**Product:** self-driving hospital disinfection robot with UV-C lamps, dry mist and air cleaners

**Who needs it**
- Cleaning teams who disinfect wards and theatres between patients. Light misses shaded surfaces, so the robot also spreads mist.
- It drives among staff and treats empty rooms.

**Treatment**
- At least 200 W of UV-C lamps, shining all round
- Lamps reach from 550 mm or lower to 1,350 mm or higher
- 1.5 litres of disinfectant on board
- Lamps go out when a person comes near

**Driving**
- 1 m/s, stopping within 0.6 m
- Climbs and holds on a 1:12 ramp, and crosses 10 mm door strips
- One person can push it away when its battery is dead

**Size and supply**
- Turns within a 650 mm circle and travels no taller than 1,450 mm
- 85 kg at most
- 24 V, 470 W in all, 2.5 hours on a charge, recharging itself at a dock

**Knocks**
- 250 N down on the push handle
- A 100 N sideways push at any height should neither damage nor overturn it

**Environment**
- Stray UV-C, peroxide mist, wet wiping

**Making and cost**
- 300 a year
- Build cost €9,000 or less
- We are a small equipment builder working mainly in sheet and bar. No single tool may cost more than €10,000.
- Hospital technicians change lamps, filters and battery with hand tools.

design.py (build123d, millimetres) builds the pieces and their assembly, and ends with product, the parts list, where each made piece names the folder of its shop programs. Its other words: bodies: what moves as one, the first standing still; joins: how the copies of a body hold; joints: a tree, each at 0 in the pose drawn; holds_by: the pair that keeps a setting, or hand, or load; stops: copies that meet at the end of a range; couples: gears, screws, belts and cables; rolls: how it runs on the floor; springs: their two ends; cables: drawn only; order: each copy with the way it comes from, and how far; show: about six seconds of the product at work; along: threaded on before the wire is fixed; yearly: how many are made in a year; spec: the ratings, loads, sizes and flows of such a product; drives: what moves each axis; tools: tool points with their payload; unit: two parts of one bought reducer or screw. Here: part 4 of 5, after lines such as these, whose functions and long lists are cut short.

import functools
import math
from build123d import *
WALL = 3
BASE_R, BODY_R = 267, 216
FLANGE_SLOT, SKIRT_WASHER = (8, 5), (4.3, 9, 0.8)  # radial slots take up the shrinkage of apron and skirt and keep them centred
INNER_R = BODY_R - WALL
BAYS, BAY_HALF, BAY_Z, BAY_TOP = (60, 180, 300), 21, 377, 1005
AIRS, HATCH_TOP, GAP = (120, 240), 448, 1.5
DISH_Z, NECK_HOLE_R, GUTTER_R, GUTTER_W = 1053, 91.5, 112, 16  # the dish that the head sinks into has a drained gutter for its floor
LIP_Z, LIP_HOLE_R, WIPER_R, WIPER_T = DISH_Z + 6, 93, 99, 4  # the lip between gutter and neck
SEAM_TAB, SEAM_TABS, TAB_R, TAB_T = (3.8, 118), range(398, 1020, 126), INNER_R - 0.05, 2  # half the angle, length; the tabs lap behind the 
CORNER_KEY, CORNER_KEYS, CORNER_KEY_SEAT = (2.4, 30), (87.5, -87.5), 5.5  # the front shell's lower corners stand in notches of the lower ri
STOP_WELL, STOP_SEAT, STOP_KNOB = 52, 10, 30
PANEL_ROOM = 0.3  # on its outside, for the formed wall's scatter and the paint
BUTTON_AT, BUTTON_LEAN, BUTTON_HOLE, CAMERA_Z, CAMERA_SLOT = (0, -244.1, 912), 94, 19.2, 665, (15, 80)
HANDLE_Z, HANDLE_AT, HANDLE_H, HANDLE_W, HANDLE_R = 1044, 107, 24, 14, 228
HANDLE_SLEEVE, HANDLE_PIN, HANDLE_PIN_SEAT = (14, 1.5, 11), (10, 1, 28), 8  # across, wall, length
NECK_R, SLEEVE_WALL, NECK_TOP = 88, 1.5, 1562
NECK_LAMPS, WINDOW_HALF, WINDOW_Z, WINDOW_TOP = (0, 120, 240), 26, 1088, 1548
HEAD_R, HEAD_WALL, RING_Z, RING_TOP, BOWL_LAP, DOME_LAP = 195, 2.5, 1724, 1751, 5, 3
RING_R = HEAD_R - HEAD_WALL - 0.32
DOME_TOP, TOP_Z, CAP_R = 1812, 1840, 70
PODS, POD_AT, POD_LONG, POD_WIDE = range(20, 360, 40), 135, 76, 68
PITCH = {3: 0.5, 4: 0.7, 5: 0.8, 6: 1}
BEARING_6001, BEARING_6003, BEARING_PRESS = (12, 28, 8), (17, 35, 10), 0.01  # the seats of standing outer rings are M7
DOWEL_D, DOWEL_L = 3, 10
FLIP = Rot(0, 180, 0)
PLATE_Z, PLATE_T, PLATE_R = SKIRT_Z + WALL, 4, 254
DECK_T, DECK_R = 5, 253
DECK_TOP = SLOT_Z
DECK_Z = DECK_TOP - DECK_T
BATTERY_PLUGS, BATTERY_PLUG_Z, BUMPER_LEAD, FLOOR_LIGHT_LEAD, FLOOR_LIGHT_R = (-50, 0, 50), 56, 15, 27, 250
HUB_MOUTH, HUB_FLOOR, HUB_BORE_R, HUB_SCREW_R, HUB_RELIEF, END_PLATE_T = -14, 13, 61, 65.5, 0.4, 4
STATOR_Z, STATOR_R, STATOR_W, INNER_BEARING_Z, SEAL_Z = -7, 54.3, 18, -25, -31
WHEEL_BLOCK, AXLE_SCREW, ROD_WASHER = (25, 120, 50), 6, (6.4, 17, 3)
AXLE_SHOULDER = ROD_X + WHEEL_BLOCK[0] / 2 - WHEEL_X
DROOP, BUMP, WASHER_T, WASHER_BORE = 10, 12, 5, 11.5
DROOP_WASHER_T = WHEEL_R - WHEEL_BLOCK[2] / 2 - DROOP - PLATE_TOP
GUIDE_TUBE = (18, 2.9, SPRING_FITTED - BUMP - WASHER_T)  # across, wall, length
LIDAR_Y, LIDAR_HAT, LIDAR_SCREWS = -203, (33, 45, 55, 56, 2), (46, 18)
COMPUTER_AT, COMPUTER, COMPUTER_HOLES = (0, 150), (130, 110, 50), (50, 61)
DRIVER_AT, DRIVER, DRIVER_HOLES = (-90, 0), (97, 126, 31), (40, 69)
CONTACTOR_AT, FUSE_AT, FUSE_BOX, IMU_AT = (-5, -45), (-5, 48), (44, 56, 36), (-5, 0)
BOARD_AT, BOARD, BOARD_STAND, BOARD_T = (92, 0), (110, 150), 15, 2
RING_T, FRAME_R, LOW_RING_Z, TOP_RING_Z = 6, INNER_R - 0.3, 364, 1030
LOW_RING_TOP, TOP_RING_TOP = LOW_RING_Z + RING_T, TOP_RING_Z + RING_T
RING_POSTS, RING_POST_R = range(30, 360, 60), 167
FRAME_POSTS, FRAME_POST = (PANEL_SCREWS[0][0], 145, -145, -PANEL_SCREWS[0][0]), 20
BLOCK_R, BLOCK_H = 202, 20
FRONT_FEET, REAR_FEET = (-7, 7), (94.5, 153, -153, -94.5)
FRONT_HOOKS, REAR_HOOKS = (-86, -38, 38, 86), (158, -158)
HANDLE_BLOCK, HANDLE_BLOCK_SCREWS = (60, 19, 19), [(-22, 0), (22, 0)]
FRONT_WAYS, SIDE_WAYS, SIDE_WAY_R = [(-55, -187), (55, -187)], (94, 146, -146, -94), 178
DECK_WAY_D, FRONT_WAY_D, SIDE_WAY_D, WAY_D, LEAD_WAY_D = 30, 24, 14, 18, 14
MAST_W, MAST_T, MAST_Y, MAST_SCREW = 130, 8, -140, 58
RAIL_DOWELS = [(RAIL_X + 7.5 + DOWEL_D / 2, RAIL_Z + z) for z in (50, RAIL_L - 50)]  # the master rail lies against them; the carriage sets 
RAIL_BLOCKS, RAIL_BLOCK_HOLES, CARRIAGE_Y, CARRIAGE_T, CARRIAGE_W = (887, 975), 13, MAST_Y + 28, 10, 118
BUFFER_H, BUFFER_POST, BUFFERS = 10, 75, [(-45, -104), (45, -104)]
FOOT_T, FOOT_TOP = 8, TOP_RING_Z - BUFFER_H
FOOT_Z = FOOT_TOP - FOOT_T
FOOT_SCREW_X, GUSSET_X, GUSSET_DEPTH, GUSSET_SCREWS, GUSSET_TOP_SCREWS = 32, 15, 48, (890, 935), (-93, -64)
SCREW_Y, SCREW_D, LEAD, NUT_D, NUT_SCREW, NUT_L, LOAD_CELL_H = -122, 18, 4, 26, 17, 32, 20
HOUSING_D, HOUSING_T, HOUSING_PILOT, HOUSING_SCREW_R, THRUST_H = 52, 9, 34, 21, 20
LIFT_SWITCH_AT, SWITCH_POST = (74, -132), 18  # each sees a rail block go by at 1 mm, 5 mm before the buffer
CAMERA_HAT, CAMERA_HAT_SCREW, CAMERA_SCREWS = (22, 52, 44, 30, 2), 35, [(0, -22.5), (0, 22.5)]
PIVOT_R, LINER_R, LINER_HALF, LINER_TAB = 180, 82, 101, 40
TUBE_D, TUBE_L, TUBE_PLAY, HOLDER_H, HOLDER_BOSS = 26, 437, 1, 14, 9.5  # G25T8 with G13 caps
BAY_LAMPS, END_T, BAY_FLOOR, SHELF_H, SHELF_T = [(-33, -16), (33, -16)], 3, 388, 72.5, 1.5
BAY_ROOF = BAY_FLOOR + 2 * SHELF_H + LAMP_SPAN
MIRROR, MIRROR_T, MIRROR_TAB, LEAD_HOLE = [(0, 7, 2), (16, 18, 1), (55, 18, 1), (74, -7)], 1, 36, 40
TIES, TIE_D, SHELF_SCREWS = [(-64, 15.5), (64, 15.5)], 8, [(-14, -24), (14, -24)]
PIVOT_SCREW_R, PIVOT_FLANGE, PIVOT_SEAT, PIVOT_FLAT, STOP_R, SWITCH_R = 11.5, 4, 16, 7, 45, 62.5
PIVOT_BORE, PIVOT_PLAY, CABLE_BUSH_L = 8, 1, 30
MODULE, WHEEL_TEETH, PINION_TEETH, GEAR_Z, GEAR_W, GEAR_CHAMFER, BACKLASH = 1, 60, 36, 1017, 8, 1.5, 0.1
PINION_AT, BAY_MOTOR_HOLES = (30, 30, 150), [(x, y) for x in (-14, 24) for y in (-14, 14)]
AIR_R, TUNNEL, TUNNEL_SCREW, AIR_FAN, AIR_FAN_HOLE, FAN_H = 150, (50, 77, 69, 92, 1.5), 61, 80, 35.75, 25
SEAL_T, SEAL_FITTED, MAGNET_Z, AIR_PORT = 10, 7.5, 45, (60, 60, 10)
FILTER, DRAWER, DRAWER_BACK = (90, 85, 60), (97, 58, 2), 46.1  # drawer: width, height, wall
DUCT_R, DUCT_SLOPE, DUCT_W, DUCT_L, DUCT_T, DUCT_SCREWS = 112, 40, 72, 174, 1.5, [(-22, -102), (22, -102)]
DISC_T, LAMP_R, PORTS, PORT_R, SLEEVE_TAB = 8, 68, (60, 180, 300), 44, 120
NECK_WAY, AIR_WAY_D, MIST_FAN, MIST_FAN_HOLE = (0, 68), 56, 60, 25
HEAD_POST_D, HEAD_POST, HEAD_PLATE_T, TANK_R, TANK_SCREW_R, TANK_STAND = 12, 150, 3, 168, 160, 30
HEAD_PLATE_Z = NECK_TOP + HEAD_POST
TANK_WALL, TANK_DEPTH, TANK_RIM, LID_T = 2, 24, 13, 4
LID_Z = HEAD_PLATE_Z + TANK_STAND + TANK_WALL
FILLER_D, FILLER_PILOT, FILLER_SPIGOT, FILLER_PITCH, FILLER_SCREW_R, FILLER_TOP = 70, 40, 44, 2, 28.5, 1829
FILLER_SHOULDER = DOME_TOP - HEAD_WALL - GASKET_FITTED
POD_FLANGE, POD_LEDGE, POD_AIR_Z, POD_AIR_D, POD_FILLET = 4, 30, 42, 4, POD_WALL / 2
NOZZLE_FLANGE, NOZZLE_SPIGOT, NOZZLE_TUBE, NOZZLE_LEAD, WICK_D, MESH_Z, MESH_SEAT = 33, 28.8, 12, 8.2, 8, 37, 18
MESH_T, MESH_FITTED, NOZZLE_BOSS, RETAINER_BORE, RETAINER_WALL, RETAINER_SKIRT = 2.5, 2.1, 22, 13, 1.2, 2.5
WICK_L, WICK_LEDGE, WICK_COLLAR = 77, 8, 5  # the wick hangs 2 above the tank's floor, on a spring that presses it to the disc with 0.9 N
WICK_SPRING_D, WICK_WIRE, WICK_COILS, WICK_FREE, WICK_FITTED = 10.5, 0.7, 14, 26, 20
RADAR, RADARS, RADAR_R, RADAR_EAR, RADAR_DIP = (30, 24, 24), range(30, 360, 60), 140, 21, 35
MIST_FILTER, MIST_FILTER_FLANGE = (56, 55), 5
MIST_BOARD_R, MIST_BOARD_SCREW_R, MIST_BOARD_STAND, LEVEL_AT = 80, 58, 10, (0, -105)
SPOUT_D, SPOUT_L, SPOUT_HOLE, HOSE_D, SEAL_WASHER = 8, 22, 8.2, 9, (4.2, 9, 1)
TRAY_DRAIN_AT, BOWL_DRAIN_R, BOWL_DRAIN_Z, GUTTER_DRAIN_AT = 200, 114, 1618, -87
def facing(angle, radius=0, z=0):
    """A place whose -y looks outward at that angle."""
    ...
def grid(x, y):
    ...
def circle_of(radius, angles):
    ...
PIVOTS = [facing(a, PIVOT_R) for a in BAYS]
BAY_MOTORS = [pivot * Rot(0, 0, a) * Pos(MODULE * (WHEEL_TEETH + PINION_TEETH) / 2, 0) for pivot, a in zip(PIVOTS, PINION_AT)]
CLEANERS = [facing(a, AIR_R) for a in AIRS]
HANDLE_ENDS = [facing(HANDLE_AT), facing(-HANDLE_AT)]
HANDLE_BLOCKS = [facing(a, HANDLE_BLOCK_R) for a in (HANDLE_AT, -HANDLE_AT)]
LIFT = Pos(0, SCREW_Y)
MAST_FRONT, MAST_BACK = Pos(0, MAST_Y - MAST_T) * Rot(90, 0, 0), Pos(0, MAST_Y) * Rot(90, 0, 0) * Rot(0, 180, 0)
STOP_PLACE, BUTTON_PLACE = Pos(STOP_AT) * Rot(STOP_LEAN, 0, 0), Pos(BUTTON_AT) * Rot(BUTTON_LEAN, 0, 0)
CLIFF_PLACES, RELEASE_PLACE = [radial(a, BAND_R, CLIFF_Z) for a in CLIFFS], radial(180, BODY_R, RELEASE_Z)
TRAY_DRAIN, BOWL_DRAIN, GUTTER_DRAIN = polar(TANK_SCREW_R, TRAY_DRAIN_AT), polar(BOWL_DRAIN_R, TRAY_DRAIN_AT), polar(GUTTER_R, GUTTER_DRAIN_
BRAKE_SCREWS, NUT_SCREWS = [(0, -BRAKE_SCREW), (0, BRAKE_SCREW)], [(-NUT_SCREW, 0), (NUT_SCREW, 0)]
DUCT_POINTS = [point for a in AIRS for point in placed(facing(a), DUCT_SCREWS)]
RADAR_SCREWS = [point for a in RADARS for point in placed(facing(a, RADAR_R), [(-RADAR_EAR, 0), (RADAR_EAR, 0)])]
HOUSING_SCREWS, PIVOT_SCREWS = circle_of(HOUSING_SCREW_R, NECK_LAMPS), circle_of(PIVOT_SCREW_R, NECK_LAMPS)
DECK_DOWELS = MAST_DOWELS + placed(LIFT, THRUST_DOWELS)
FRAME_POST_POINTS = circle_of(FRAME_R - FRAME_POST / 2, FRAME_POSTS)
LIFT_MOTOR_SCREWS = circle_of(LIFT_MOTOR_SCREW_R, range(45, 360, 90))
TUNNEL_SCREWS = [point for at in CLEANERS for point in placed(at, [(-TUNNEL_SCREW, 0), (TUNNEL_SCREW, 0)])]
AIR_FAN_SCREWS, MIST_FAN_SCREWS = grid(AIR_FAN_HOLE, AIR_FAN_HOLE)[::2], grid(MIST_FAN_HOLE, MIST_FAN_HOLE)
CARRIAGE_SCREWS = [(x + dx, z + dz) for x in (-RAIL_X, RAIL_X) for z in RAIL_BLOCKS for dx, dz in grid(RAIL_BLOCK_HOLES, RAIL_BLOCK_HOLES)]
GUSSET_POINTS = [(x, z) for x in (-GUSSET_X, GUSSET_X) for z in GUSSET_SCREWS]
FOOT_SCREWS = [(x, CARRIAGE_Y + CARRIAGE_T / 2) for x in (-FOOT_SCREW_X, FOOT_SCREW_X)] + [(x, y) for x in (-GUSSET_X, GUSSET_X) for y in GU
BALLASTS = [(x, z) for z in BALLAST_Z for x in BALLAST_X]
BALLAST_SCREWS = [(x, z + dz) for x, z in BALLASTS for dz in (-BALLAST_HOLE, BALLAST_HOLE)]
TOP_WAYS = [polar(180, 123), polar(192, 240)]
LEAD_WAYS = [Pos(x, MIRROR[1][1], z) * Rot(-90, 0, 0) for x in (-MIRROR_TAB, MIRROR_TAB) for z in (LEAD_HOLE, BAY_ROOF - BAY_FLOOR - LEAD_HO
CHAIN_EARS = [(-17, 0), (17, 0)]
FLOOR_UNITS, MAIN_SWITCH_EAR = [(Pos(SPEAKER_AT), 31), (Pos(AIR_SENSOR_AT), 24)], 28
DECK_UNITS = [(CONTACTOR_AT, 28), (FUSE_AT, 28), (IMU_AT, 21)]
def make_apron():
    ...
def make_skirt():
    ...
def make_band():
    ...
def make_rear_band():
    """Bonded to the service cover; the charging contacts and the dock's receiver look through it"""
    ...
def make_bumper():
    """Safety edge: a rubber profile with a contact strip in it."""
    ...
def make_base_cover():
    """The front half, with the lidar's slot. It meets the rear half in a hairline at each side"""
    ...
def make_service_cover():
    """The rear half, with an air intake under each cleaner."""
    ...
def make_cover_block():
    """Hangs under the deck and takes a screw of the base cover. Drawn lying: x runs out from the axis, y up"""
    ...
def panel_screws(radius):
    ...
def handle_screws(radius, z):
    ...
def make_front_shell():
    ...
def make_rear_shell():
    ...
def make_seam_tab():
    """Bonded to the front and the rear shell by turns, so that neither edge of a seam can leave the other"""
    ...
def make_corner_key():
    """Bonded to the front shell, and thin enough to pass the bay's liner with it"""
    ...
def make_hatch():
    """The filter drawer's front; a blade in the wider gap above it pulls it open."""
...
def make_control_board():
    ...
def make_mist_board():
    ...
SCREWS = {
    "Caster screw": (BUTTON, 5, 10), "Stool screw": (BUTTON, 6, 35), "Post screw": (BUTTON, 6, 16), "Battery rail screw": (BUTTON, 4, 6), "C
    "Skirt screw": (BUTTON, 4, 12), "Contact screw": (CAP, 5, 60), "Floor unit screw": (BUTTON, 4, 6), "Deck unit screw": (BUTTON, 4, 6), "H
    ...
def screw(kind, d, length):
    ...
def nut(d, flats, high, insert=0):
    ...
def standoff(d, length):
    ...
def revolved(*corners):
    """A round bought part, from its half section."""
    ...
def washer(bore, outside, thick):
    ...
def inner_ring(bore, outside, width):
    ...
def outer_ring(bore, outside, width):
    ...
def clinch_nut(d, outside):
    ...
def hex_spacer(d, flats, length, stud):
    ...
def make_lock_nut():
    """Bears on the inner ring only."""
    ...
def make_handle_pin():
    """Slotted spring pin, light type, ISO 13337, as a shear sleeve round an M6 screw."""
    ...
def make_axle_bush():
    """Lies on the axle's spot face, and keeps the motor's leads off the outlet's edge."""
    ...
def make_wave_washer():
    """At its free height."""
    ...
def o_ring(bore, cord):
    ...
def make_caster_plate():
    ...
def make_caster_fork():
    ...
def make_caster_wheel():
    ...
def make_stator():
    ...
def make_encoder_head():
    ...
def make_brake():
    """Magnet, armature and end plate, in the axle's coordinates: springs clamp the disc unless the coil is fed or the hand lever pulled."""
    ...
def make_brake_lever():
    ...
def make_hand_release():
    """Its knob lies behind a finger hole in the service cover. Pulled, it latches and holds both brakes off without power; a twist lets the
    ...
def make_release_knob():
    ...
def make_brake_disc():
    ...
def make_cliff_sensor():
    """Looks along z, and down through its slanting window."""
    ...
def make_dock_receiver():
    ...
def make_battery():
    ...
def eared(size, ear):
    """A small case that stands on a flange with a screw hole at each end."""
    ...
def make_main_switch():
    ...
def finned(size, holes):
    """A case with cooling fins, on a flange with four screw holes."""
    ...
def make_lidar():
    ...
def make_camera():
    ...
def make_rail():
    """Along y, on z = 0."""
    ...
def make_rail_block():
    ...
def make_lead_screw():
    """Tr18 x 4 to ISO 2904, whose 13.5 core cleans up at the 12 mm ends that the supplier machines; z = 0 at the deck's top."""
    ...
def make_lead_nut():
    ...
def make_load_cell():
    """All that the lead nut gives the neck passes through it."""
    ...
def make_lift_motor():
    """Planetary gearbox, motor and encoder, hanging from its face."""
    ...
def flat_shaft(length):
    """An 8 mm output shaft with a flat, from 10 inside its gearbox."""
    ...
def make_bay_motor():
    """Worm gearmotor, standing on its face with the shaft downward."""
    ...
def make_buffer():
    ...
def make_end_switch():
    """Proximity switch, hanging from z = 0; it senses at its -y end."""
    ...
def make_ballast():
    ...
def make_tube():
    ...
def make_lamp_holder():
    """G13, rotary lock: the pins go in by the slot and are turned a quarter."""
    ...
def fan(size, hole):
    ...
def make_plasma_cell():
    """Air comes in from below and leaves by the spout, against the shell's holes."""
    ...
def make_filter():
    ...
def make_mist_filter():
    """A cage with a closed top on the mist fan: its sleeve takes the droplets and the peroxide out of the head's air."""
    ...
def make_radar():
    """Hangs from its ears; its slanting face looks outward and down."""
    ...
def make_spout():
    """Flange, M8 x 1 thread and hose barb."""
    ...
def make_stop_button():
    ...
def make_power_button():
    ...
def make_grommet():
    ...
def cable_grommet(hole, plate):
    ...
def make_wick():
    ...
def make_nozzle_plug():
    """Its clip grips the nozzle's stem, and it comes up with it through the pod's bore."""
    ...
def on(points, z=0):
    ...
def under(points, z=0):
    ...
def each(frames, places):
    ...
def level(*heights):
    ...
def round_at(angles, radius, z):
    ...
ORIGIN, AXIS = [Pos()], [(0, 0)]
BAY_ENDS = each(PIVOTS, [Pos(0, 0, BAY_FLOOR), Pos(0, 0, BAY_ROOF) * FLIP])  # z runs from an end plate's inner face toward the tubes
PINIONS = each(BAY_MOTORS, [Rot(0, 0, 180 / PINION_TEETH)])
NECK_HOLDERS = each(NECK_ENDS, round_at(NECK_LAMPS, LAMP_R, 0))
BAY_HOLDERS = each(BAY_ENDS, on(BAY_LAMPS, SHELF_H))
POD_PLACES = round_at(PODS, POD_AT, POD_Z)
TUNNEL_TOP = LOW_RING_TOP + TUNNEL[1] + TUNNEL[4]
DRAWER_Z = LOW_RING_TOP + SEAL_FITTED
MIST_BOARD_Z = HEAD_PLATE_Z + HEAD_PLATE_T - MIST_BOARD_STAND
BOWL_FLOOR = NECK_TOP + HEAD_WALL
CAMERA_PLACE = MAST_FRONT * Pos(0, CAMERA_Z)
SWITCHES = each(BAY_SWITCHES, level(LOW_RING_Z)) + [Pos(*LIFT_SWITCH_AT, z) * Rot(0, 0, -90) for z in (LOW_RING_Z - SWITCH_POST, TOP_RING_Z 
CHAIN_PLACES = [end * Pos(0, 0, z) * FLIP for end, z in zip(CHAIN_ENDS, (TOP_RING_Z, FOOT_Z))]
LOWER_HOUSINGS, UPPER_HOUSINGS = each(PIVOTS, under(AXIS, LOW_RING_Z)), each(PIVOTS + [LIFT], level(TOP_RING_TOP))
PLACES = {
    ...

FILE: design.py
    "Carriage": [MAST_BACK * Pos(0, 0, CARRIAGE_Y - MAST_Y)], "Carriage screw": each([MAST_BACK], on(CARRIAGE_SCREWS, CARRIAGE_Y - MAST_Y + CARRIAGE_T)),
    "Gusset": [Plane((x - CARRIAGE_T / 2, CARRIAGE_Y + CARRIAGE_T, FOOT_Z), x_dir=(0, 1, 0), z_dir=(1, 0, 0)).location for x in (-GUSSET_X, GUSSET_X)],
    "Gusset screw": each([MAST_BACK], under(GUSSET_POINTS, CARRIAGE_Y - MAST_Y)), "Neck foot": level(FOOT_Z), "Foot screw": on(FOOT_SCREWS, FOOT_TOP),
    "Lead nut": [LIFT * Pos(0, 0, FOOT_Z - LOAD_CELL_H)], "Nut screw": each([LIFT], under(NUT_SCREWS, FOOT_Z - LOAD_CELL_H - 8)),
    "Load cell": [LIFT * Pos(0, 0, FOOT_Z - LOAD_CELL_H)], "Load cell screw": each([LIFT], on(NUT_SCREWS, FOOT_TOP)),
    "Dowel": on(DECK_DOWELS, DECK_Z) + each([MAST_FRONT], under(RAIL_DOWELS, -1)),
    "Buffer post": on(BUFFERS, DECK_TOP), "Buffer": on(BUFFERS, DECK_TOP + BUFFER_POST) + under(BUFFERS, TOP_RING_Z),
    "Switch post": each(level(LOW_RING_Z, TOP_RING_Z, TOP_RING_Z - SWITCH_POST), under([LIFT_SWITCH_AT])),
    "End switch": SWITCHES, "Switch screw": each(SWITCHES, under(AXIS, -8)), "Chain end": CHAIN_PLACES, "Chain screw": each(CHAIN_PLACES, on(CHAIN_EARS, 2)),
    "Ballast": each([MAST_FRONT], on(BALLASTS)), "Ballast screw": each([MAST_FRONT], on(BALLAST_SCREWS + [(x, CAMERA_Z) for x in (-CAMERA_HAT_SCREW, CAMERA_HAT_SCREW)], 2)),
    "Camera bracket": [CAMERA_PLACE], "Depth camera": [CAMERA_PLACE * Pos(0, 0, CAMERA_HAT[1] + CAMERA_HAT[4])], "Camera screw": each([CAMERA_PLACE], under(CAMERA_SCREWS, CAMERA_HAT[1])),
    # body
    "Lower ring": level(LOW_RING_Z), "Cable grommet": round_at(SIDE_WAYS, SIDE_WAY_R, LOW_RING_Z) + each(level(LOW_RING_Z, TOP_RING_Z), on([GUTTER_DRAIN])),
    "Body screw": round_at(RING_POSTS, RING_POST_R, LOW_RING_TOP), "Top ring": level(TOP_RING_Z),
    "Front grommet": on(FRONT_WAYS, LOW_RING_Z), "Top grommet": on(TOP_WAYS, TOP_RING_Z),
    "Frame post": round_at(FRAME_POSTS, FRAME_R - FRAME_POST / 2, LOW_RING_TOP), "Frame foot screw": under(FRAME_POST_POINTS, LOW_RING_Z), "Frame top screw": on(FRAME_POST_POINTS, TOP_RING_TOP),
    "Bearing housing": LOWER_HOUSINGS + UPPER_HOUSINGS, "Pivot bearing inner": each(LOWER_HOUSINGS + UPPER_HOUSINGS, level(-3)), "Pivot bearing outer": each(LOWER_HOUSINGS + UPPER_HOUSINGS, level(-3)),
    "Lower housing screw": each(LOWER_HOUSINGS, on(HOUSING_SCREWS, HOUSING_T)), "Upper housing screw": each(UPPER_HOUSINGS, on(HOUSING_SCREWS, HOUSING_T)),
    "Front shell": ORIGIN, "Rear shell": ORIGIN, "Shoulder": ORIGIN, "Grey panel": ORIGIN, "Camera bezel": ORIGIN,
    "Seam tab": [facing(a, 0, z) for z in (*SEAM_TABS[::2], *SEAM_TABS[1::2]) for a in (90, -90)], "Corner key": round_at(CORNER_KEYS, 0, LOW_RING_TOP - CORNER_KEY_SEAT),
    "Shell foot": round_at(FRONT_FEET + REAR_FEET, BLOCK_R, LOW_RING_TOP), "Shell stud": under(circle_of(BLOCK_R, FRONT_FEET + REAR_FEET), LOW_RING_TOP),
    "Shell hook": round_at(FRONT_HOOKS + REAR_HOOKS, BLOCK_R, TOP_RING_TOP), "Hook screw": round_at(FRONT_HOOKS + REAR_HOOKS, BLOCK_R, TOP_RING_TOP + BLOCK_H),
    "Panel screw": panel_screws(BODY_R + WALL + PANEL_ROOM), "Panel nut": each(panel_screws(INNER_R - 0.03)[2:], [FLIP]),
    "Power button": [BUTTON_PLACE * Pos(0, 0, 0.85)], "Button seal": [BUTTON_PLACE * Pos(0, 0, -0.15)], "Power button nut": [BUTTON_PLACE * Pos(0, 0, -WALL - 0.2) * FLIP],
    "Release button": [RELEASE_PLACE], "Release button nut": [RELEASE_PLACE * Pos(0, 0, -WALL - 0.4) * FLIP],
    "Stop cup": [STOP_PLACE], "Stop button": [STOP_PLACE * Pos(0, 0, -STOP_SEAT)], "Stop button nut": [STOP_PLACE * Pos(0, 0, -STOP_SEAT - WALL) * FLIP],
    "Handle": level(HANDLE_Z), "Handle pad": each(HANDLE_ENDS, level(HANDLE_Z)), "Handle screw": handle_screws(HANDLE_R + HANDLE_W / 2, HANDLE_Z),
    "Handle sleeve": handle_screws(HANDLE_R - HANDLE_W / 2 - HANDLE_SLEEVE[2], HANDLE_Z), "Handle pin": handle_screws(HANDLE_R - HANDLE_W / 2 - HANDLE_SLEEVE[2] - HANDLE_PIN_SEAT + 0.5, HANDLE_Z),
    "Handle block": each(HANDLE_BLOCKS, level(TOP_RING_TOP)), "Handle block screw": each(HANDLE_BLOCKS, on(HANDLE_BLOCK_SCREWS, TOP_RING_TOP + HANDLE_BLOCK[2])),
    "Shoulder standoff": round_at(BAYS, GUTTER_R, TOP_RING_Z), "Shoulder washer": round_at(BAYS, GUTTER_R, DISH_Z), "Shoulder screw": round_at(BAYS, GUTTER_R, DISH_Z + SEAL_WASHER[2]),
    "Wiper": level(LIP_Z), "Gutter spout": on([GUTTER_DRAIN], DISH_Z), "Gutter spout nut": [facing(GUTTER_DRAIN_AT, GUTTER_R, DISH_Z - WALL) * FLIP],
    # lamp carriers
    "Bay liner": each(PIVOTS, level(LOW_RING_TOP)), "Carrier plate": each(BAY_ENDS, level(-END_T)), "Tie rod": each(PIVOTS, on(TIES, BAY_FLOOR)), "Tie screw": each(BAY_ENDS, under(TIES, -END_T)),
    "Reflector": each(PIVOTS, level(BAY_FLOOR)), "Lead grommet": each(each(PIVOTS, level(BAY_FLOOR)), LEAD_WAYS),
    "Lamp shelf": BAY_ENDS, "Shelf nut": each(BAY_ENDS, on(SHELF_SCREWS, SHELF_T)), "Shelf screw": each(BAY_ENDS, under(SHELF_SCREWS, -END_T)),
    "Bay holder": BAY_HOLDERS, "Bay holder screw": each(BAY_HOLDERS, under(AXIS, -SHELF_T)), "Bay tube": each(PIVOTS, on(BAY_LAMPS, BAY_FLOOR + SHELF_H + HOLDER_H)),
    "Door": each(PIVOTS, [facing(180, -PIVOT_R)]), "Door block": each(BAY_ENDS, [facing(180, BLOCK_R - PIVOT_R)]), "Door screw": each(BAY_ENDS, under([(0, BLOCK_R - PIVOT_R)], -END_T)),
    "Lower pivot": each(PIVOTS, under(AXIS, BAY_FLOOR - END_T)), "Upper pivot": each(PIVOTS, level(BAY_ROOF + END_T)), "Pivot screw": each(BAY_ENDS, on(PIVOT_SCREWS)),
    "Cable bush": each(PIVOTS, under(AXIS, BAY_FLOOR)),
    "Stop pin": each(PIVOTS, on([(STOP_R, 0)], BAY_FLOOR)), "Stop pin nut": each(PIVOTS, under([(STOP_R, 0)], BAY_FLOOR - END_T)),
    "Carrier gear": each(PIVOTS, level(GEAR_Z)), "Gear screw": each(PIVOTS, [Pos(PIVOT_FLAT + SCREWS["Gear screw"][2], 0, (GEAR_Z + BAY_ROOF + END_T + PIVOT_FLANGE) / 2) * Rot(0, 90, 0)]),
    "Pinion": each(PINIONS, level(GEAR_Z)), "Pinion screw": each(PINIONS, [Pos(3 + SCREWS["Pinion screw"][2], 0, GEAR_Z - 4) * Rot(0, 90, 0)]),
    "Bay motor": each(BAY_MOTORS, level(TOP_RING_TOP)), "Bay motor shaft": each(PINIONS, [Pos(0, 0, TOP_RING_TOP) * Rot(180, 0, 0)]), "Bay motor screw": each(BAY_MOTORS, under(BAY_MOTOR_HOLES, TOP_RING_Z)),
    # air cleaners
    "Air tunnel": each(CLEANERS, level(LOW_RING_TOP)), "Tunnel screw": on(TUNNEL_SCREWS, LOW_RING_TOP + TUNNEL[4]), "Filter seal": each(CLEANERS, level(LOW_RING_TOP, LOW_RING_TOP + TUNNEL[1] - SEAL_T)),
    "Air fan": each(CLEANERS, level(TUNNEL_TOP)), "Plasma cell": each(CLEANERS, level(TUNNEL_TOP + FAN_H)), "Air fan screw": each(CLEANERS, under(AIR_FAN_SCREWS, TUNNEL_TOP - TUNNEL[4])),
    "Drawer": each(CLEANERS, level(DRAWER_Z)), "Filter": each(CLEANERS, level(DRAWER_Z + DRAWER[2])), "Hatch": round_at(AIRS, 0, 0),
    "Drawer magnet": each(CLEANERS, [Pos(0, TUNNEL[3] / 2 + 2 * TUNNEL[4], DRAWER_Z + MAGNET_Z) * Rot(90, 0, 0)]),
    "Air duct": round_at(AIRS, 0, 0), "Duct screw": under(DUCT_POINTS, LOW_RING_Z - DUCT_T),
    # neck and head
    "Neck spacer": round_at(PORTS, PORT_R, FOOT_TOP), "Neck grommet": each(level(WINDOW_Z - DISC_T, NECK_TOP - DISC_T), on([NECK_WAY])),
    "Neck disc": level(WINDOW_Z - DISC_T, NECK_TOP - DISC_T), "Spine": level(WINDOW_Z), "Spine screw": under(circle_of(PORT_R, PORTS), FOOT_Z),
    "Sleeve": ORIGIN, "Sleeve screw": sleeve_screws(NECK_R + 0.15), "Neck holder": NECK_HOLDERS, "Neck holder screw": each(NECK_HOLDERS, under(AXIS, -DISC_T)), "Neck tube": round_at(NECK_LAMPS, LAMP_R, WINDOW_Z + HOLDER_H),
    "Spine stud": round_at(PORTS, PORT_R, NECK_TOP + 13), "Bowl": ORIGIN, "Head post": round_at(PORTS, PORT_R, NECK_TOP), "Mist fan": level(BOWL_FLOOR),
    "Mist filter": level(BOWL_FLOOR + FAN_H), "Mist fan screw": on(MIST_FAN_SCREWS, BOWL_FLOOR + FAN_H + MIST_FILTER_FLANGE),
    "Head plate": level(HEAD_PLATE_Z), "Head screw": round_at(PORTS, PORT_R, HEAD_PLATE_Z + HEAD_PLATE_T),
    "Mist board standoff": round_at(NECK_LAMPS, MIST_BOARD_SCREW_R, MIST_BOARD_Z), "Mist board": under(AXIS, MIST_BOARD_Z),
    "Mist board screw": under(circle_of(MIST_BOARD_SCREW_R, NECK_LAMPS), MIST_BOARD_Z - BOARD_T), "Tank standoff": round_at(NECK_LAMPS, TANK_SCREW_R, HEAD_PLATE_Z),
    "Tank": level(LID_Z - TANK_WALL - TANK_DEPTH), "Level sensor": on([LEVEL_AT], HEAD_PLATE_Z + HEAD_PLATE_T), "Tank lid": level(LID_Z), "Filler": level(LID_Z + LID_T),
    "Tank washer": round_at(NECK_LAMPS, TANK_SCREW_R, LID_Z + LID_T), "Tank screw": round_at(NECK_LAMPS, TANK_SCREW_R, LID_Z + LID_T + SEAL_WASHER[2]),
    "Tray spout": on([TRAY_DRAIN], LID_Z + LID_T), "Tray spout nut": [facing(TRAY_DRAIN_AT, TANK_SCREW_R, LID_Z - TANK_WALL) * FLIP],
    "Grommet": round_at(PODS, POD_AT, LID_Z), "Filler gasket": level(FILLER_SHOULDER),
    "Radar": each(round_at(RADARS, RADAR_R, HEAD_PLATE_Z), [FLIP]), "Radar screw": under(RADAR_SCREWS, HEAD_PLATE_Z - 2),
    "Light ring": ORIGIN, "Head light": level((RING_Z + RING_TOP) / 2 - 5),
    "Dome": ORIGIN, "Dome screw": round_at(NECK_LAMPS, FILLER_SCREW_R, DOME_TOP), "Nozzle pod": POD_PLACES, "Cap": level(DOME_TOP), "Cap seal": level(FILLER_TOP - 1),
    "Nozzle": POD_PLACES, "Nozzle ring": each(POD_PLACES, level((POD_LEDGE + NOZZLE_FLANGE) / 2)), "Nozzle plug": POD_PLACES, "Wick": POD_PLACES, "Mesh disc": each(POD_PLACES, level(MESH_Z)),
    "Wick spring": each(POD_PLACES, level(WICK_LEDGE)), "Wick collar": each(POD_PLACES, level(WICK_LEDGE + WICK_FITTED)), "Disc retainer": each(POD_PLACES, level(MESH_Z + MESH_FITTED))}


def copies(name, piece=None):
    """The piece at each of its places; a screw needs only its name."""
    piece = piece or screw(*SCREWS[name])
    return [place * piece for place in PLACES[name]]


if __name__ == "__main__":
    block, holder, tube = make_shell_block(), make_lamp_holder(), make_tube()
    assembly = Compound(children=[
        *copies("Bottom plate", make_bottom_plate()),  # Bottom plate
        *copies("Caster stool", make_caster_stool()),  # Caster stool
        *copies("Stool spacer", make_stool_spacer()),  # Stool spacer
        *copies("Stool screw"),  # Stool screw
        *copies("Caster plate", make_caster_plate()),  # Caster plate
        *copies("Caster fork", make_caster_fork()),  # Caster fork
        *copies("Caster wheel", make_caster_wheel()),  # Caster wheel
        *copies("Caster screw"),  # Caster screw
        *copies("Floor grommet", cable_grommet(SIDE_WAY_D, PLATE_T)),  # Floor grommet
        *copies("Deck post", make_deck_post()),  # Deck post
        *copies("Post screw"),  # Post screw
        *copies("Rod washer", washer(*ROD_WASHER)),  # Rod washer
        *copies("Chassis screw"),  # Chassis screw
        *copies("Deck screw"),  # Deck screw
        *copies("Battery rail", make_battery_rail()),  # Battery rail
        *copies("Battery rail screw"),  # Battery rail screw
        *copies("Battery", make_battery()),  # Battery
        *copies("Battery strap", make_battery_strap()),  # Battery strap
        *copies("Strap screw"),  # Strap screw
        *copies("Battery stop", make_battery_stop()),  # Battery stop
        *copies("Battery stop screw"),  # Battery stop screw
        *copies("Battery pad", make_battery_pad()),  # Battery pad
        *copies("Contact block", make_contact_block()),  # Contact block
        *copies("Contact screw"),  # Contact screw
        *copies("Charging contact", make_contact()),  # Charging contact
        *copies("Contact washer", washer(6.4, 12, 1.6)),  # Contact washer
        *copies("Contact nut", nut(6, 10, 5.2, 1.8)),  # Contact nut
        *copies("Dock receiver", make_dock_receiver()),  # Dock receiver
        *copies("Cliff sensor", make_cliff_sensor()),  # Cliff sensor
        *copies("Speaker", eared((52, 52, 26), FLOOR_UNITS[0][1])),  # Speaker
        *copies("Air sensor", eared((38, 40, 21), FLOOR_UNITS[1][1])),  # Air sensor
        *copies("Floor unit screw"),  # Floor unit screw
        *copies("Skirt", make_skirt()),  # Skirt
        *copies("Apron", make_apron()),  # Apron
        *copies("Skirt washer", washer(*SKIRT_WASHER)),  # Skirt washer
        *copies("Skirt screw"),  # Skirt screw
        *copies("Floor light", washer(2 * FLOOR_LIGHT_R - 10, 2 * FLOOR_LIGHT_R + 10, 2)),  # Floor light
        *copies("Dark band", make_band()),  # Dark band
        *copies("Rear band", make_rear_band()),  # Rear band
        *copies("Bumper", make_bumper()),  # Bumper
        *copies("Base cover", make_base_cover()),  # Base cover
        *copies("Service cover", make_service_cover()),  # Service cover
        *copies("Cover block", make_cover_block()),  # Cover block
        *copies("Cover block screw"),  # Cover block screw
        *copies("Cover screw"),  # Cover screw
        *copies("Main switch", make_main_switch()),  # Main switch
        *copies("Main switch screw"),  # Main switch screw
        *copies("Guide rod", make_guide_rod()),  # Guide rod
        *copies("Guide tube", make_guide_tube()),  # Guide tube
        *copies("Droop washer", washer(WASHER_BORE, 24, DROOP_WASHER_T)),  # Droop washer
        *copies("Bump washer", washer(WASHER_BORE, GUIDE_TUBE[0], WASHER_T)),  # Bump washer
        *copies("Wheel spring", make_wheel_spring()),  # Wheel spring
        *copies("Guide bush", make_guide_bush()),  # Guide bush
        *copies("Wheel carrier", make_wheel_carrier()),  # Wheel carrier
        *copies("Axle screw"),  # Axle screw
        *copies("Axle", make_axle()),  # Axle
        *copies("Stator", make_stator()),  # Stator
        *copies("Encoder head", make_encoder_head()),  # Encoder head
        *copies("Rotor", washer(2 * STATOR_R + 1.4, 2 * HUB_BORE_R - 0.06, HUB_FLOOR - STATOR_Z)),  # Rotor
        *copies("Hub", make_hub()),  # Hub
        *copies("Hub plate", make_hub_plate()),  # Hub plate
        *copies("Tyre", make_tyre()),  # Tyre
        *copies("Hub screw"),  # Hub screw
        *copies("Lip seal", washer(17.03, 28, 5)),  # Lip seal
        *copies("Encoder ring", washer(38, 52, 2)),  # Encoder ring
        *copies("Wheel bearing inner", inner_ring(*BEARING_6003)),  # Wheel bearing inner
        *copies("Wheel bearing outer", outer_ring(*BEARING_6003)),  # Wheel bearing outer
        *copies("Axle bush", make_axle_bush()),  # Axle bush
        *copies("Wave washer", make_wave_washer()),  # Wave washer
        *copies("Brake", make_brake()),  # Brake
        *copies("Brake disc", make_brake_disc()),  # Brake disc
        *copies("Brake screw"),  # Brake screw
        *copies("Brake lever", make_brake_lever()),  # Brake lever
        *copies("Hand release", make_hand_release()),  # Hand release
        *copies("Release knob", make_release_knob()),  # Release knob
        *copies("Hand release screw"),  # Hand release screw
        *copies("Deck", make_deck()),  # Deck
        *copies("Deck grommet", cable_grommet(DECK_WAY_D, DECK_T)),  # Deck grommet
        *copies("Hose grommet", cable_grommet(SIDE_WAY_D, DECK_T)),  # Hose grommet

        *copies("Ring post", make_ring_post()),  # Ring post
        *copies("Ring post screw"),  # Ring post screw
        *copies("Lidar bracket", make_lidar_bracket()),  # Lidar bracket
        *copies("Lidar", make_lidar()),  # Lidar
        *copies("Lidar screw"),  # Lidar screw
        *copies("Hanger screw"),  # Hanger screw
        *copies("Slot wall", make_slot_wall()),  # Slot wall
        *copies("Computer", finned(COMPUTER, COMPUTER_HOLES)),  # Computer
        *copies("Wheel driver", finned(DRIVER, DRIVER_HOLES)),  # Wheel driver
        *copies("Contactor", eared((44, 44, 52), DECK_UNITS[0][1])),  # Contactor
        *copies("Fuse box", eared(FUSE_BOX, DECK_UNITS[1][1])),  # Fuse box
        *copies("Inertial unit", eared((30, 24, 12), DECK_UNITS[2][1])),  # Inertial unit
        *copies("Deck unit screw"),  # Deck unit screw
        *copies("Board standoff", standoff(3, BOARD_STAND)),  # Board standoff
        *copies("Control board", make_control_board()),  # Control board
        *copies("Board screw"),  # Board screw
        *copies("Thrust housing", make_thrust_housing()),  # Thrust housing
        *copies("Thrust screw"),  # Thrust screw
        *copies("Thrust bearing inner", inner_ring(*BEARING_6001)),  # Thrust bearing inner
        *copies("Thrust bearing outer", outer_ring(*BEARING_6001)),  # Thrust bearing outer
        *copies("Lead screw", make_lead_screw()),  # Lead screw
        *copies("Lock nut", make_lock_nut()),  # Lock nut
        *copies("Coupling", washer(8, 25, 30)),  # Coupling
        *copies("Motor bracket", make_motor_bracket()),  # Motor bracket
        *copies("Lift motor", make_lift_motor()),  # Lift motor
        *copies("Lift motor shaft", flat_shaft(23)),  # Lift motor shaft
        *copies("Lift motor screw"),  # Lift motor screw
        *copies("Mast", make_mast()),  # Mast
        *copies("Mast screw"),  # Mast screw
        *copies("Rail", make_rail()),  # Rail
        *copies("Rail screw"),  # Rail screw
        *copies("Rail block", make_rail_block()),  # Rail block
        *copies("Carriage", make_carriage()),  # Carriage
        *copies("Carriage screw"),  # Carriage screw
        *copies("Gusset", make_gusset()),  # Gusset
        *copies("Gusset screw"),  # Gusset screw
        *copies("Neck foot", make_neck_foot()),  # Neck foot
        *copies("Foot screw"),  # Foot screw
        *copies("Lead nut", make_lead_nut()),  # Lead nut
        *copies("Nut screw"),  # Nut screw
        *copies("Load cell", make_load_cell()),  # Load cell
        *copies("Load cell screw"),  # Load cell screw
        *copies("Dowel", revolved((0, 0), (DOWEL_D / 2, 0, -0.3), (DOWEL_D / 2, DOWEL_L, -0.3), (0, DOWEL_L))),  # Dowel
        *copies("Buffer post", hex_spacer(4, 10, BUFFER_POST, DECK_T)),  # Buffer post
        *copies("Buffer", make_buffer()),  # Buffer
        *copies("End switch", make_end_switch()),  # End switch
        *copies("Switch post", hex_spacer(3, 5.5, SWITCH_POST, RING_T)),  # Switch post
        *copies("Switch screw"),  # Switch screw
        *copies("Chain end", eared((22, 16, 20), CHAIN_EARS[1][0])),  # Chain end
        *copies("Chain screw"),  # Chain screw
        *copies("Ballast", make_ballast()),  # Ballast
        *copies("Ballast screw"),  # Ballast screw
        *copies("Camera bracket", make_camera_bracket()),  # Camera bracket
        *copies("Depth camera", make_camera()),  # Depth camera
        *copies("Camera screw"),  # Camera screw
        *copies("Lower ring", make_lower_ring()),  # Lower ring
        *copies("Cable grommet", cable_grommet(SIDE_WAY_D, RING_T)),  # Cable grommet
        *copies("Top grommet", cable_grommet(WAY_D, RING_T)),  # Top grommet
        *copies("Neck grommet", cable_grommet(WAY_D, DISC_T)),  # Neck grommet
        *copies("Front grommet", cable_grommet(FRONT_WAY_D, RING_T)),  # Front grommet
        *copies("Body screw"),  # Body screw
        *copies("Top ring", make_top_ring()),  # Top ring
        *copies("Frame post", make_frame_post()),  # Frame post
        *copies("Frame foot screw"),  # Frame foot screw
        *copies("Frame top screw"),  # Frame top screw
        *copies("Bearing housing", make_bearing_housing()),  # Bearing housing
        *copies("Pivot bearing inner", inner_ring(*BEARING_6001)),  # Pivot bearing inner
        *copies("Pivot bearing outer", outer_ring(*BEARING_6001)),  # Pivot bearing outer
        *copies("Lower housing screw"),  # Lower housing screw
        *copies("Upper housing screw"),  # Upper housing screw
        *copies("Front shell", make_front_shell()),  # Front shell
        *copies("Rear shell", make_rear_shell()),  # Rear shell
        *copies("Shoulder", make_shoulder()),  # Shoulder
        *copies("Grey panel", make_panel()),  # Grey panel
        *copies("Camera bezel", make_camera_bezel()),  # Camera bezel
        *copies("Seam tab", make_seam_tab()),  # Seam tab
        *copies("Corner key", make_corner_key()),  # Corner key
        *copies("Shell foot", block),  # Shell foot
        *copies("Shell stud"),  # Shell stud
        *copies("Shell hook", block),  # Shell hook
        *copies("Hook screw"),  # Hook screw
        *copies("Panel screw"),  # Panel screw
        *copies("Panel nut", nut(3, 5.5, 2.4, 1.6)),  # Panel nut
        *copies("Power button", make_power_button()),  # Power button
        *copies("Button seal", washer(19, 25, 1)),  # Button seal
        *copies("Power button nut", nut(19, 22, 3)),  # Power button nut
        *copies("Release button", make_power_button()),  # Release button
        *copies("Release button nut", nut(19, 22, 3)),  # Release button nut
        *copies("Stop cup", make_stop_cup()),  # Stop cup
        *copies("Stop button", make_stop_button()),  # Stop button
        *copies("Stop button nut", nut(22, 27, 5)),  # Stop button nut
        *copies("Handle", make_handle()),  # Handle
        *copies("Handle pad", make_handle_pad()),  # Handle pad
        *copies("Handle sleeve", make_handle_sleeve()),  # Handle sleeve
        *copies("Handle pin", make_handle_pin()),  # Handle pin
        *copies("Handle screw"),  # Handle screw
        *copies("Handle block", make_handle_block()),  # Handle block
        *copies("Handle block screw"),  # Handle block screw
        *copies("Shoulder standoff", standoff(4, DISH_Z - WALL - TOP_RING_Z)),  # Shoulder standoff
        *copies("Shoulder washer", washer(*SEAL_WASHER)),  # Shoulder washer
        *copies("Shoulder screw"),  # Shoulder screw
        *copies("Wiper", make_wiper()),  # Wiper
        *copies("Gutter spout", make_spout()),  # Gutter spout
        *copies("Gutter spout nut", nut(SPOUT_D, 11, 4)),  # Gutter spout nut
        *copies("Bay liner", make_bay_liner()),  # Bay liner
        *copies("Carrier plate", make_carrier_plate()),  # Carrier plate
        *copies("Tie rod", make_tie_rod()),  # Tie rod
        *copies("Tie screw"),  # Tie screw
        *copies("Reflector", make_reflector()),  # Reflector
        *copies("Lead grommet", cable_grommet(LEAD_WAY_D, MIRROR_T)),  # Lead grommet
        *copies("Lamp shelf", make_lamp_shelf()),  # Lamp shelf
        *copies("Shelf nut", clinch_nut(4, 7.9)),  # Shelf nut
        *copies("Shelf screw"),  # Shelf screw
        *copies("Bay holder", holder),  # Bay holder
        *copies("Bay holder screw"),  # Bay holder screw
        *copies("Bay tube", tube),  # Bay tube
        *copies("Door", make_door()),  # Door
        *copies("Door block", block),  # Door block
        *copies("Door screw"),  # Door screw
        *copies("Lower pivot", make_lower_pivot()),  # Lower pivot
        *copies("Cable bush", washer(7.2, PIVOT_BORE + 0.03, CABLE_BUSH_L)),  # Cable bush
        *copies("Upper pivot", make_upper_pivot()),  # Upper pivot
        *copies("Pivot screw"),  # Pivot screw
        *copies("Stop pin"),  # Stop pin
        *copies("Stop pin nut", nut(5, 8, 4.7, 1.5)),  # Stop pin nut
        *copies("Carrier gear", make_carrier_gear()),  # Carrier gear
        *copies("Gear screw"),  # Gear screw
        *copies("Pinion", make_pinion()),  # Pinion
        *copies("Pinion screw"),  # Pinion screw
        *copies("Bay motor", make_bay_motor()),  # Bay motor
        *copies("Bay motor shaft", flat_shaft(27)),  # Bay motor shaft
        *copies("Bay motor screw"),  # Bay motor screw
        *copies("Air tunnel", make_air_tunnel()),  # Air tunnel
        *copies("Tunnel screw"),  # Tunnel screw
        *copies("Filter seal", make_filter_seal()),  # Filter seal
        *copies("Air fan", fan(AIR_FAN, AIR_FAN_HOLE)),  # Air fan
        *copies("Plasma cell", make_plasma_cell()),  # Plasma cell
        *copies("Air fan screw"),  # Air fan screw
        *copies("Drawer", make_drawer()),  # Drawer
        *copies("Filter", make_filter()),  # Filter
        *copies("Hatch", make_hatch()),  # Hatch
        *copies("Drawer magnet", revolved((0, 0), (5, 0), (5, 3), (0, 3))),  # Drawer magnet
        *copies("Air duct", make_air_duct()),  # Air duct
        *copies("Duct screw"),  # Duct screw
        *copies("Neck spacer", make_neck_spacer()),  # Neck spacer
        *copies("Neck disc", make_neck_disc()),  # Neck disc
        *copies("Spine", make_spine()),  # Spine
        *copies("Spine screw"),  # Spine screw
        *copies("Sleeve", make_sleeve()),  # Sleeve
        *copies("Sleeve screw"),  # Sleeve screw
        *copies("Neck holder", holder),  # Neck holder
        *copies("Neck holder screw"),  # Neck holder screw
        *copies("Neck tube", tube),  # Neck tube
        *copies("Spine stud"),  # Spine stud
        *copies("Bowl", make_bowl()),  # Bowl
        *copies("Head post", make_head_post()),  # Head post
        *copies("Mist fan", fan(MIST_FAN, MIST_FAN_HOLE)),  # Mist fan
        *copies("Mist filter", make_mist_filter()),  # Mist filter
        *copies("Mist fan screw"),  # Mist fan screw
        *copies("Head plate", make_head_plate()),  # Head plate
        *copies("Head screw"),  # Head screw
        *copies("Mist board standoff", standoff(3, MIST_BOARD_STAND)),  # Mist board standoff
        *copies("Mist board", make_mist_board()),  # Mist board
        *copies("Mist board screw"),  # Mist board screw
        *copies("Radar", make_radar()),  # Radar
        *copies("Radar screw"),  # Radar screw
        *copies("Tank standoff", standoff(4, TANK_STAND)),  # Tank standoff
        *copies("Tank", make_tank()),  # Tank
        *copies("Level sensor", revolved((0, 0), (14, 0), (14, 2.5), (0, 2.5))),  # Level sensor
        *copies("Tank lid", make_tank_lid()),  # Tank lid
        *copies("Filler", make_filler()),  # Filler
        *copies("Tank screw"),  # Tank screw
        *copies("Tank washer", washer(*SEAL_WASHER)),  # Tank washer
        *copies("Tray spout", make_spout()),  # Tray spout
        *copies("Tray spout nut", nut(SPOUT_D, 11, 4)),  # Tray spout nut
        *copies("Grommet", make_grommet()),  # Grommet
        *copies("Filler gasket", make_filler_gasket()),  # Filler gasket
        *copies("Light ring", make_light_ring()),  # Light ring
        *copies("Head light", washer(2 * (RING_R - WALL) - 4, 2 * (RING_R - WALL) - 0.1, 10)),  # Head light
        *copies("Dome", make_dome()),  # Dome
        *copies("Dome screw"),  # Dome screw
        *copies("Nozzle pod", make_pod()),  # Nozzle pod
        *copies("Nozzle", make_nozzle()),  # Nozzle
        *copies("Nozzle ring", o_ring(28.5, 2)),  # Nozzle ring
        *copies("Nozzle plug", make_nozzle_plug()),  # Nozzle plug
        *copies("Wick", make_wick()),  # Wick
        *copies("Wick spring", make_wick_spring()),  # Wick spring
        *copies("Wick collar", washer(WICK_D - 0.6, WICK_SPRING_D, WICK_COLLAR)),  # Wick collar
        *copies("Mesh disc", revolved((0, 0), (MESH_SEAT / 2 + 0.2, 0, 0.5), (MESH_SEAT / 2 + 0.2, MESH_T, 0.5), (0, MESH_T))),  # Mesh disc
        *copies("Disc retainer", make_disc_retainer()),  # Disc retainer
        *copies("Cap", make_cap()),  # Cap
        *copies("Cap seal", washer(32, 42, 7)),  # Cap seal
    ])


# ---------------------------------------------------------------- the product

def every(*names):
    return [f"{name}-{k + 1}" for name in names for k in range(len(PLACES[name]))]


def some(name, *numbers):
    return [f"{name}-{k}" for k in numbers]


def share(k, n, *names):
    """The k-th of n equal shares of these pieces' copies."""
    return [copy for name in names for copy in every(name)[k * len(PLACES[name]) // n:(k + 1) * len(PLACES[name]) // n]]


def pairs(first, second, how):
    """Joins each copy of the first piece to the copy of the second that it belongs to."""
    ones, others = (every(p) if isinstance(p, str) else p for p in (first, second))
    return [[copy, others[k * len(others) // len(ones)], how] for k, copy in enumerate(ones)]


def made(material, finish, *names, folder=None):
    return {name: {"folder": folder or name.lower().replace(" ", "_"), "material": material, "finish": finish} for name in names}


def bought(name, grams, finish, material, *threads, **more):
    return {"bought": name, "grams": grams, "finish": finish, "material": material, **({"threads": list(threads)} if threads else {}), **more}


def thread(d, start, end, point=(0, 0), male=False, pitch=None):
    return {"male": male, "d": d, "pitch": pitch or PITCH[d], "from": [*point, start], "to": [*point, end]}


def spot(place, x=0, y=0, z=0):
    return [round(v, 2) for v in (place * Pos(x, y, z)).position]


def way(place, x=0, y=0, z=1):
    return [round(v, 4) for v in (place * Pos(x, y, z)).position - place.position]


def put(names, direction=None, travel=40):
    return {"put": every(names) if isinstance(names, str) else names, **({"from": direction, "travel": travel} if direction else {})}


def group(name, direction, travel, *steps):
    """Builds these aside, then puts them in as one."""
    return [{"group": name, "steps": list(steps)}, put(["@" + name], direction, travel)]


def singly(names, travel, sign=1):
    """One step for each copy, along its own z."""
    names = every(names) if isinstance(names, str) else names
    return [put([copy], way(PLACES[copy.rpartition("-")[0]][int(copy.rpartition("-")[2]) - 1], z=sign), travel) for copy in names]


UP, DOWN, FRONT, REAR = [0, 0, 1], [0, 0, -1], [0, -1, 0], [0, 1, 0]
WHITE, GREY, BLACK, MIRROR_FINISH, ALU = "#eef0f0 paint", "#737c85 paint", "black plastic", "polished aluminium", "aluminium"
HANDS, BAY_NAMES = ("left", "right"), ("left bay", "rear bay", "right bay")  # as the robot sees them
HUB_MOTOR = "frameless outrunner motor 24 V 150 W, 108 x 18, with Hall sensors"
CASTER = "swivel caster 50 mm, 300 N"
RAIL = "profile rail HGR15 x 700 with two HGH15CA blocks, chrome plated"
LEAD_SCREW = "stainless lead screw Tr18x4 x 837 with machined ends and bronze flange nut"
LIFT_MOTOR = "planetary gear motor 24 V 60 W, 5:1, 1.1 N m, with encoder"
BAY_MOTOR = "worm gear motor 24 V 10 W, 100:1, 1.5 N m, self-locking"
THRUST = "angular contact ball bearing 7001, 12 x 28 x 8"
BRAKE = "spring-applied brake 90 x 20, 4 N m, lifted by 24 V 11 W or by its hand lever"
RELEASE = "latching Bowden pull with twist release, 12 mm stroke, two cables and a break contact 24 V 3 A"
TUBE = bought("germicidal lamp G25T8, 25 W, 253.7 nm, low ozone", 70, "#c9f3ff plastic", "glass")
HOLDER = bought("lamp holder G13, rotary lock, 2 A", 14, "light grey plastic", "PBT-GF30", thread(4, 0, 5.5))

PIECES = {
    **made("mild steel S235", "black paint", "Bottom plate"),
    **made("galvanised steel DX51D", "zinc steel", "Battery rail", "Battery strap", "Battery stop", "Air tunnel"),
    **made("aluminium 5052-H32", "light grey paint", "Deck"),
    **made("aluminium 5052-H32", "black paint", "Slot wall"),
    **made("aluminium 5052-H32", ALU, "Lidar bracket", "Motor bracket", "Camera bracket", "Lower ring", "Top ring", "Bay liner", "Air duct", "Neck disc", "Head plate"),
    **made("aluminium 5052-H32", MIRROR_FINISH, "Reflector", "Lamp shelf", "Carrier plate"),
    **made("aluminium 5052-H32", WHITE, "Sleeve"),
    **made("aluminium 6061-T6", ALU, "Deck post", "Ring post", "Head post", "Frame post", "Tie rod", "Guide tube", "Neck spacer", "Handle sleeve", "Wheel carrier", "Hub", "Hub plate", "Handle block",
           "Caster stool", "Stool spacer", "Cover block", "Mast", "Carriage", "Gusset", "Neck foot", "Thrust housing", "Bearing housing"),
    **made("aluminium 6063-T6", MIRROR_FINISH, "Spine"),
    **made("aluminium 6063-T6", "#d5d9da paint", "Handle"),
    **made("hardened shaft steel", "steel", "Guide rod"),
    **made("stainless steel 303", "stainless steel", "Axle", "Lower pivot", "Upper pivot", "Pinion"),
    **made("spring steel", "blackened steel", "Wheel spring"),
    **made("stainless steel 304", "stainless steel", "Wick spring"),
    **made("phosphor bronze", "bronze", "Guide bush"),
    **made("brass C360", "brass", "Carrier gear"),
    **made("brass C360", "nickel", "Charging contact"),
    **made("acetal (POM)", BLACK, "Contact block"),
    **made("rubber NBR", "dark grey rubber", "Tyre"),
    **made("foam", "dark grey foam", "Filter seal", "Battery pad"),
    **made("foam", "light grey foam", "Wiper"),
    **made("ABS", WHITE, "Skirt", "Base cover", "Service cover", "Front shell", "Rear shell", "Shoulder", "Door", "Hatch", "Bowl", "Dome"),
    **made("ABS", GREY, "Grey panel"),
    **made("ABS", BLACK, "Apron", "Stop cup"),
    **made("ABS", "white plastic", "Shell foot", "Shell hook", "Door block", folder="shell_block"),
    **made("ABS", "white plastic", "Nozzle pod", "Seam tab", "Corner key"),
    **made("silicone", "white rubber", "Filler gasket"),
    **made("acrylic", BLACK, "Dark band", "Rear band"),
    **made("acrylic", "#a8dcf5 plastic", "Light ring"),
    **made("PA12", "light grey plastic", "Handle pad"),
    **made("PA12", GREY, "Camera bezel"),
    **made("ABS", "light grey plastic", "Drawer"),
    **made("PP", "white plastic", "Tank", "Tank lid", "Filler", "Cap", "Nozzle", "Disc retainer"),
    **made("FR4", "green plastic", "Control board", "Mist board"),
    # All screws are stainless, and those that go into metal have a locking patch
    **{name: {"bought": f"{kind} {'' if kind == 'TAPPING' else 'M'}{d}x{length}"} for name, (kind, d, length) in SCREWS.items()},
    "Skirt washer": {"bought": "ISO7089 M4"}, "Contact washer": {"bought": "ISO7089 M6"}, "Contact nut": {"bought": "ISO7040 M6"}, "Panel nut": {"bought": "ISO10511 M3"}, "Stop pin nut": {"bought": "ISO7040 M5"},
    "Dowel": {"bought": f"ISO2338 {DOWEL_D}x{DOWEL_L}"}, "Nozzle ring": {"bought": "ORING 28.5x2", "material": "silicone"},
    "Rod washer": bought("thick washer DIN 7349, 6.4 x 17 x 3", 5, "zinc steel", "mild steel S235"),
    "Handle pin": bought("slotted spring pin ISO 13337 10 x 28, light type", 6, "blackened steel", "spring steel"),
    "Wave washer": bought("wave spring washer 17.3 x 22 x 0.25", 0.3, "blackened steel", "spring steel", flexible=True),
    **{f"{name} washer": bought("bonded sealing washer 4.2 x 9 x 1, with an EPDM lip", 0.4, "stainless steel", "stainless steel 316") for name in ("Shoulder", "Tank")},
    **{f"{name} spout": bought("bulkhead drain M8x1 with a sealing flange and a 6 mm hose barb", 1, "white plastic", "PP", thread(SPOUT_D, 0, -12, male=True, pitch=1)) for name in ("Gutter", "Tray")},
    **{f"{name} spout nut": bought("panel nut M8x1", 0.2, "white plastic", "PP", thread(SPOUT_D, 0, 4, pitch=1)) for name in ("Gutter", "Tray")},
    "Lock nut": bought("self-locking shaft nut GUK 12x1", 10, "zinc steel", "mild steel S235", thread(12, 0, 7.6, pitch=1)),
    "Shelf nut": {"bought": "CLINCH M4"}, "Board standoff": {"bought": f"STANDOFF M3x{BOARD_STAND}"}, "Mist board standoff": {"bought": f"STANDOFF M3x{MIST_BOARD_STAND}"},
    "Shoulder standoff": {"bought": f"STANDOFF M4x{DISH_Z - WALL - TOP_RING_Z}"}, "Tank standoff": {"bought": f"STANDOFF M4x{TANK_STAND}"}, "Drawer magnet": {"bought": "MAGNET 10x3"},
    "Wheel bearing inner": {"bought": "BEARING 6003"}, "Wheel bearing outer": {"bought": "BEARING 6003"},
    "Pivot bearing inner": {"bought": "BEARING 6001"}, "Pivot bearing outer": {"bought": "BEARING 6001"},
    "Thrust bearing inner": bought(THRUST, 7, "steel", "bearing steel 100Cr6"), "Thrust bearing outer": bought(THRUST, 16, "steel", "bearing steel 100Cr6"),
    "Caster plate": bought(CASTER, 80, "zinc steel", "mild steel S235"), "Caster fork": bought(CASTER, 90, "zinc steel", "mild steel S235"), "Caster wheel": bought(CASTER, 45, "dark grey plastic", "PA6"),
    "Stator": bought(HUB_MOTOR, 850, "copper", "electrical steel M270-35A"), "Rotor": bought(HUB_MOTOR, 320, "blackened steel", "mild steel S235"),
    "Encoder head": bought("magnetic encoder read head 5 V, 1024 lines", 2, "green plastic", "FR4"), "Encoder ring": bought("magnetic encoder ring 38 x 52 x 2", 8, BLACK, "PA6"),
    "Brake": bought(BRAKE, 590, "zinc steel", "mild steel S235", *[thread(4, AXLE_SHOULDER, AXLE_SHOULDER + 12, point) for point in BRAKE_SCREWS]), "Brake disc": bought(BRAKE, 25, "dark grey plastic", "bakelite"),
    "Brake lever": bought(BRAKE, 12, "zinc steel", "mild steel S235"), "Hand release": bought(RELEASE, 160, BLACK, "PA6-GF30"), "Release knob": bought(RELEASE, 8, "yellow plastic", "acetal (POM)"),
    "Lip seal": bought("shaft lip seal 17 x 28 x 5", 4, "black rubber", "rubber NBR"),
    "Droop washer": bought("rubber washer 11.5 x 24 x 3", 1, "black rubber", "rubber NBR"), "Bump washer": bought("rubber washer 11.5 x 18 x 5", 1, "black rubber", "rubber NBR"),
    "Battery": bought("LiFePO4 battery pack 25.6 V 50 Ah, 50 A, with protection board, thermistor and a fuel gauge on CAN", 11500, "#27405c paint", "mild steel S235"),
    "Computer": bought("fanless industrial computer 1.6 GHz, 24 V 25 W, with Wi-Fi, CAN and RS-485", 900, "dark grey paint", "aluminium 6063-T6"),
    "Wheel driver": bought("two-channel brushless servo driver 24 V 2 x 15 A, CAN", 400, "black paint", "aluminium 6063-T6"),
    "Contactor": bought("sealed DC contactor 24 V 50 A", 190, BLACK, "PBT-GF30"),
    "Main switch": bought("battery main switch with rocker, 32 V 50 A", 90, BLACK, "PBT-GF30"),
    "Fuse box": bought("lidded fuse box with 40 A main, 30 A wheel, 15 A lamp, 10 A board, 5 A logic and 10 A charge fuses, and a charge diode", 150, BLACK, "PA6"),
    "Inertial unit": bought("inertial sensor, 6 axes, 5 V", 20, "red paint", "aluminium 6061-T6"),
    "Lidar": bought("2D lidar sensor, 270 degrees, 10 m, 24 V 4 W", 250, BLACK, "PC", *[thread(4, 0, 8, (x, 0)) for x in (-LIDAR_SCREWS[1], LIDAR_SCREWS[1])]),
    "Depth camera": bought("stereo depth camera 90 x 25 x 25, USB 5 V", 72, BLACK, "aluminium 6061-T6", *[thread(3, 0, 4, point) for point in CAMERA_SCREWS]),
    "Cliff sensor": bought("time-of-flight cliff sensor 16 mm, 1.2 m, 5 V, RS-485", 6, BLACK, "ABS"), "Dock receiver": bought("infrared receiver for the dock's beacon, USB 5 V", 5, BLACK, "ABS"),
    "Radar": bought("presence sensor, 60 GHz radar, 130 degrees, 7 m, 24 V 0.5 W, with a break contact, in a 35 degree case", 12, "white plastic", "ABS"),
    "Load cell": bought("load cell 500 N, push and pull, 20 mm bore, 24 V, 0.5 to 4.5 V out", 60, ALU, "aluminium 7075-T6",
                        *[thread(4, *ends, point) for ends in ((0, 9), (LOAD_CELL_H, LOAD_CELL_H - 9)) for point in NUT_SCREWS]),
    "Speaker": bought("boxed loudspeaker 8 ohm 3 W", 70, BLACK, "ABS"),
    "Air sensor": bought("air sensor for peroxide, PM2.5, temperature and humidity, 5 V", 45, "blue plastic", "ABS"),
    "Level sensor": bought("capacitive liquid level sensor 5 V", 4, BLACK, "ABS"),
    "Bumper": bought("safety edge 21 x 11 x 540 with contact strip and 8k2 end resistor, 24 V", 130, "black rubber", "rubber EPDM"),
    "Floor light": bought("RGB LED strip 24 V 8 W, 1570 long", 40, "#7a5cf0 plastic", "PVC"), "Head light": bought("RGB LED strip 24 V 6 W, 1180 long", 30, "#59c8ff plastic", "PVC"),
    "Rail": bought(RAIL, 1015, "steel", "bearing steel 100Cr6"),
    "Rail block": bought(RAIL, 180, "steel", "bearing steel 100Cr6", *[thread(4, 28, 22, point) for point in grid(RAIL_BLOCK_HOLES, RAIL_BLOCK_HOLES)]),
    "Lead screw": bought(LEAD_SCREW, 1280, "stainless steel", "stainless steel 303", thread(12, -10, 0, male=True, pitch=1)),
    "Lead nut": bought(LEAD_SCREW, 130, "bronze", "phosphor bronze"),
    "Coupling": bought("clamp coupling 8 x 8, 25 x 30, 5 N m", 35, ALU, "aluminium 7075-T6"),
    "Lift motor": bought(LIFT_MOTOR, 720, "black paint", "mild steel S235", *[thread(4, 0, -8, point) for point in LIFT_MOTOR_SCREWS]), "Lift motor shaft": bought(LIFT_MOTOR, 12, "steel", "steel C45"),
    "Bay motor": bought(BAY_MOTOR, 340, "zinc steel", "zinc", *[thread(4, 0, 7, point) for point in BAY_MOTOR_HOLES]), "Bay motor shaft": bought(BAY_MOTOR, 13, "steel", "steel C45"),
    "Buffer": bought("rubber buffer 16 x 10 with M4 stud", 4, "black rubber", "rubber NR", thread(4, 0, -4, male=True)),
    "Buffer post": bought("hexagon spacer M4 x 75, male and female", 50, "zinc steel", "free-cutting steel 11SMnPb30", thread(4, 0, -DECK_T, male=True), thread(4, BUFFER_POST, BUFFER_POST - 8)),
    "Switch post": bought(f"hexagon spacer M3 x {SWITCH_POST}, male and female", 3, "nickel", "brass C360", thread(3, 0, -RING_T, male=True), thread(3, SWITCH_POST, SWITCH_POST - 8)),
    "End switch": bought("inductive proximity sensor 8 x 8 x 22, 2.5 mm range, 24 V, NPN open collector", 8, "orange plastic", "PBT-GF30"),
    "Chain end": bought("energy chain 15 x 22 x 713, R48, with end brackets and 18-pole sockets, 5 A", 60, BLACK, "PA6-GF30"),
    "Ballast": bought("electronic ballast 24 V DC for one 25 W tube, with enable input", 130, ALU, "aluminium 5052-H32"),
    "Bay tube": TUBE, "Neck tube": TUBE, "Bay holder": HOLDER, "Neck holder": HOLDER,
    "Air fan": bought("high-pressure fan 80 x 25, 24 V 12 W, 280 Pa", 110, BLACK, "PBT-GF30"), "Mist fan": bought("fan 60 x 25, 24 V 3 W", 60, BLACK, "PBT-GF30"),
    "Plasma cell": bought("plasma air cleaning cell 24 V 8 W with carbon and photocatalyst stage", 420, "dark grey plastic", "PC", *[thread(4, 0, 10, point) for point in AIR_FAN_SCREWS]),
    "Filter": bought("HEPA H14 filter cassette 90 x 85 x 60 with a G4 pre-filter", 60, "white plastic", "PP"),
    "Mist filter": bought("filter cartridge for a 60 mm fan, demister fleece and activated carbon", 25, "dark grey plastic", "PP"),
    "Stop button": bought("emergency stop switch 22 mm, 30 mm knob, latching, two break contacts, 24 V 3 A", 45, "#c0181e plastic", "PA6", thread(22, 0, -14, male=True, pitch=1)),
    "Stop button nut": bought("panel nut M22x1", 4, BLACK, "PA6", thread(22, 0, 5, pitch=1)),
    "Power button": bought("push switch 19 mm with green ring light, 24 V 2 A", 22, "stainless steel", "stainless steel 304", thread(19, 0, -14, male=True, pitch=1)),
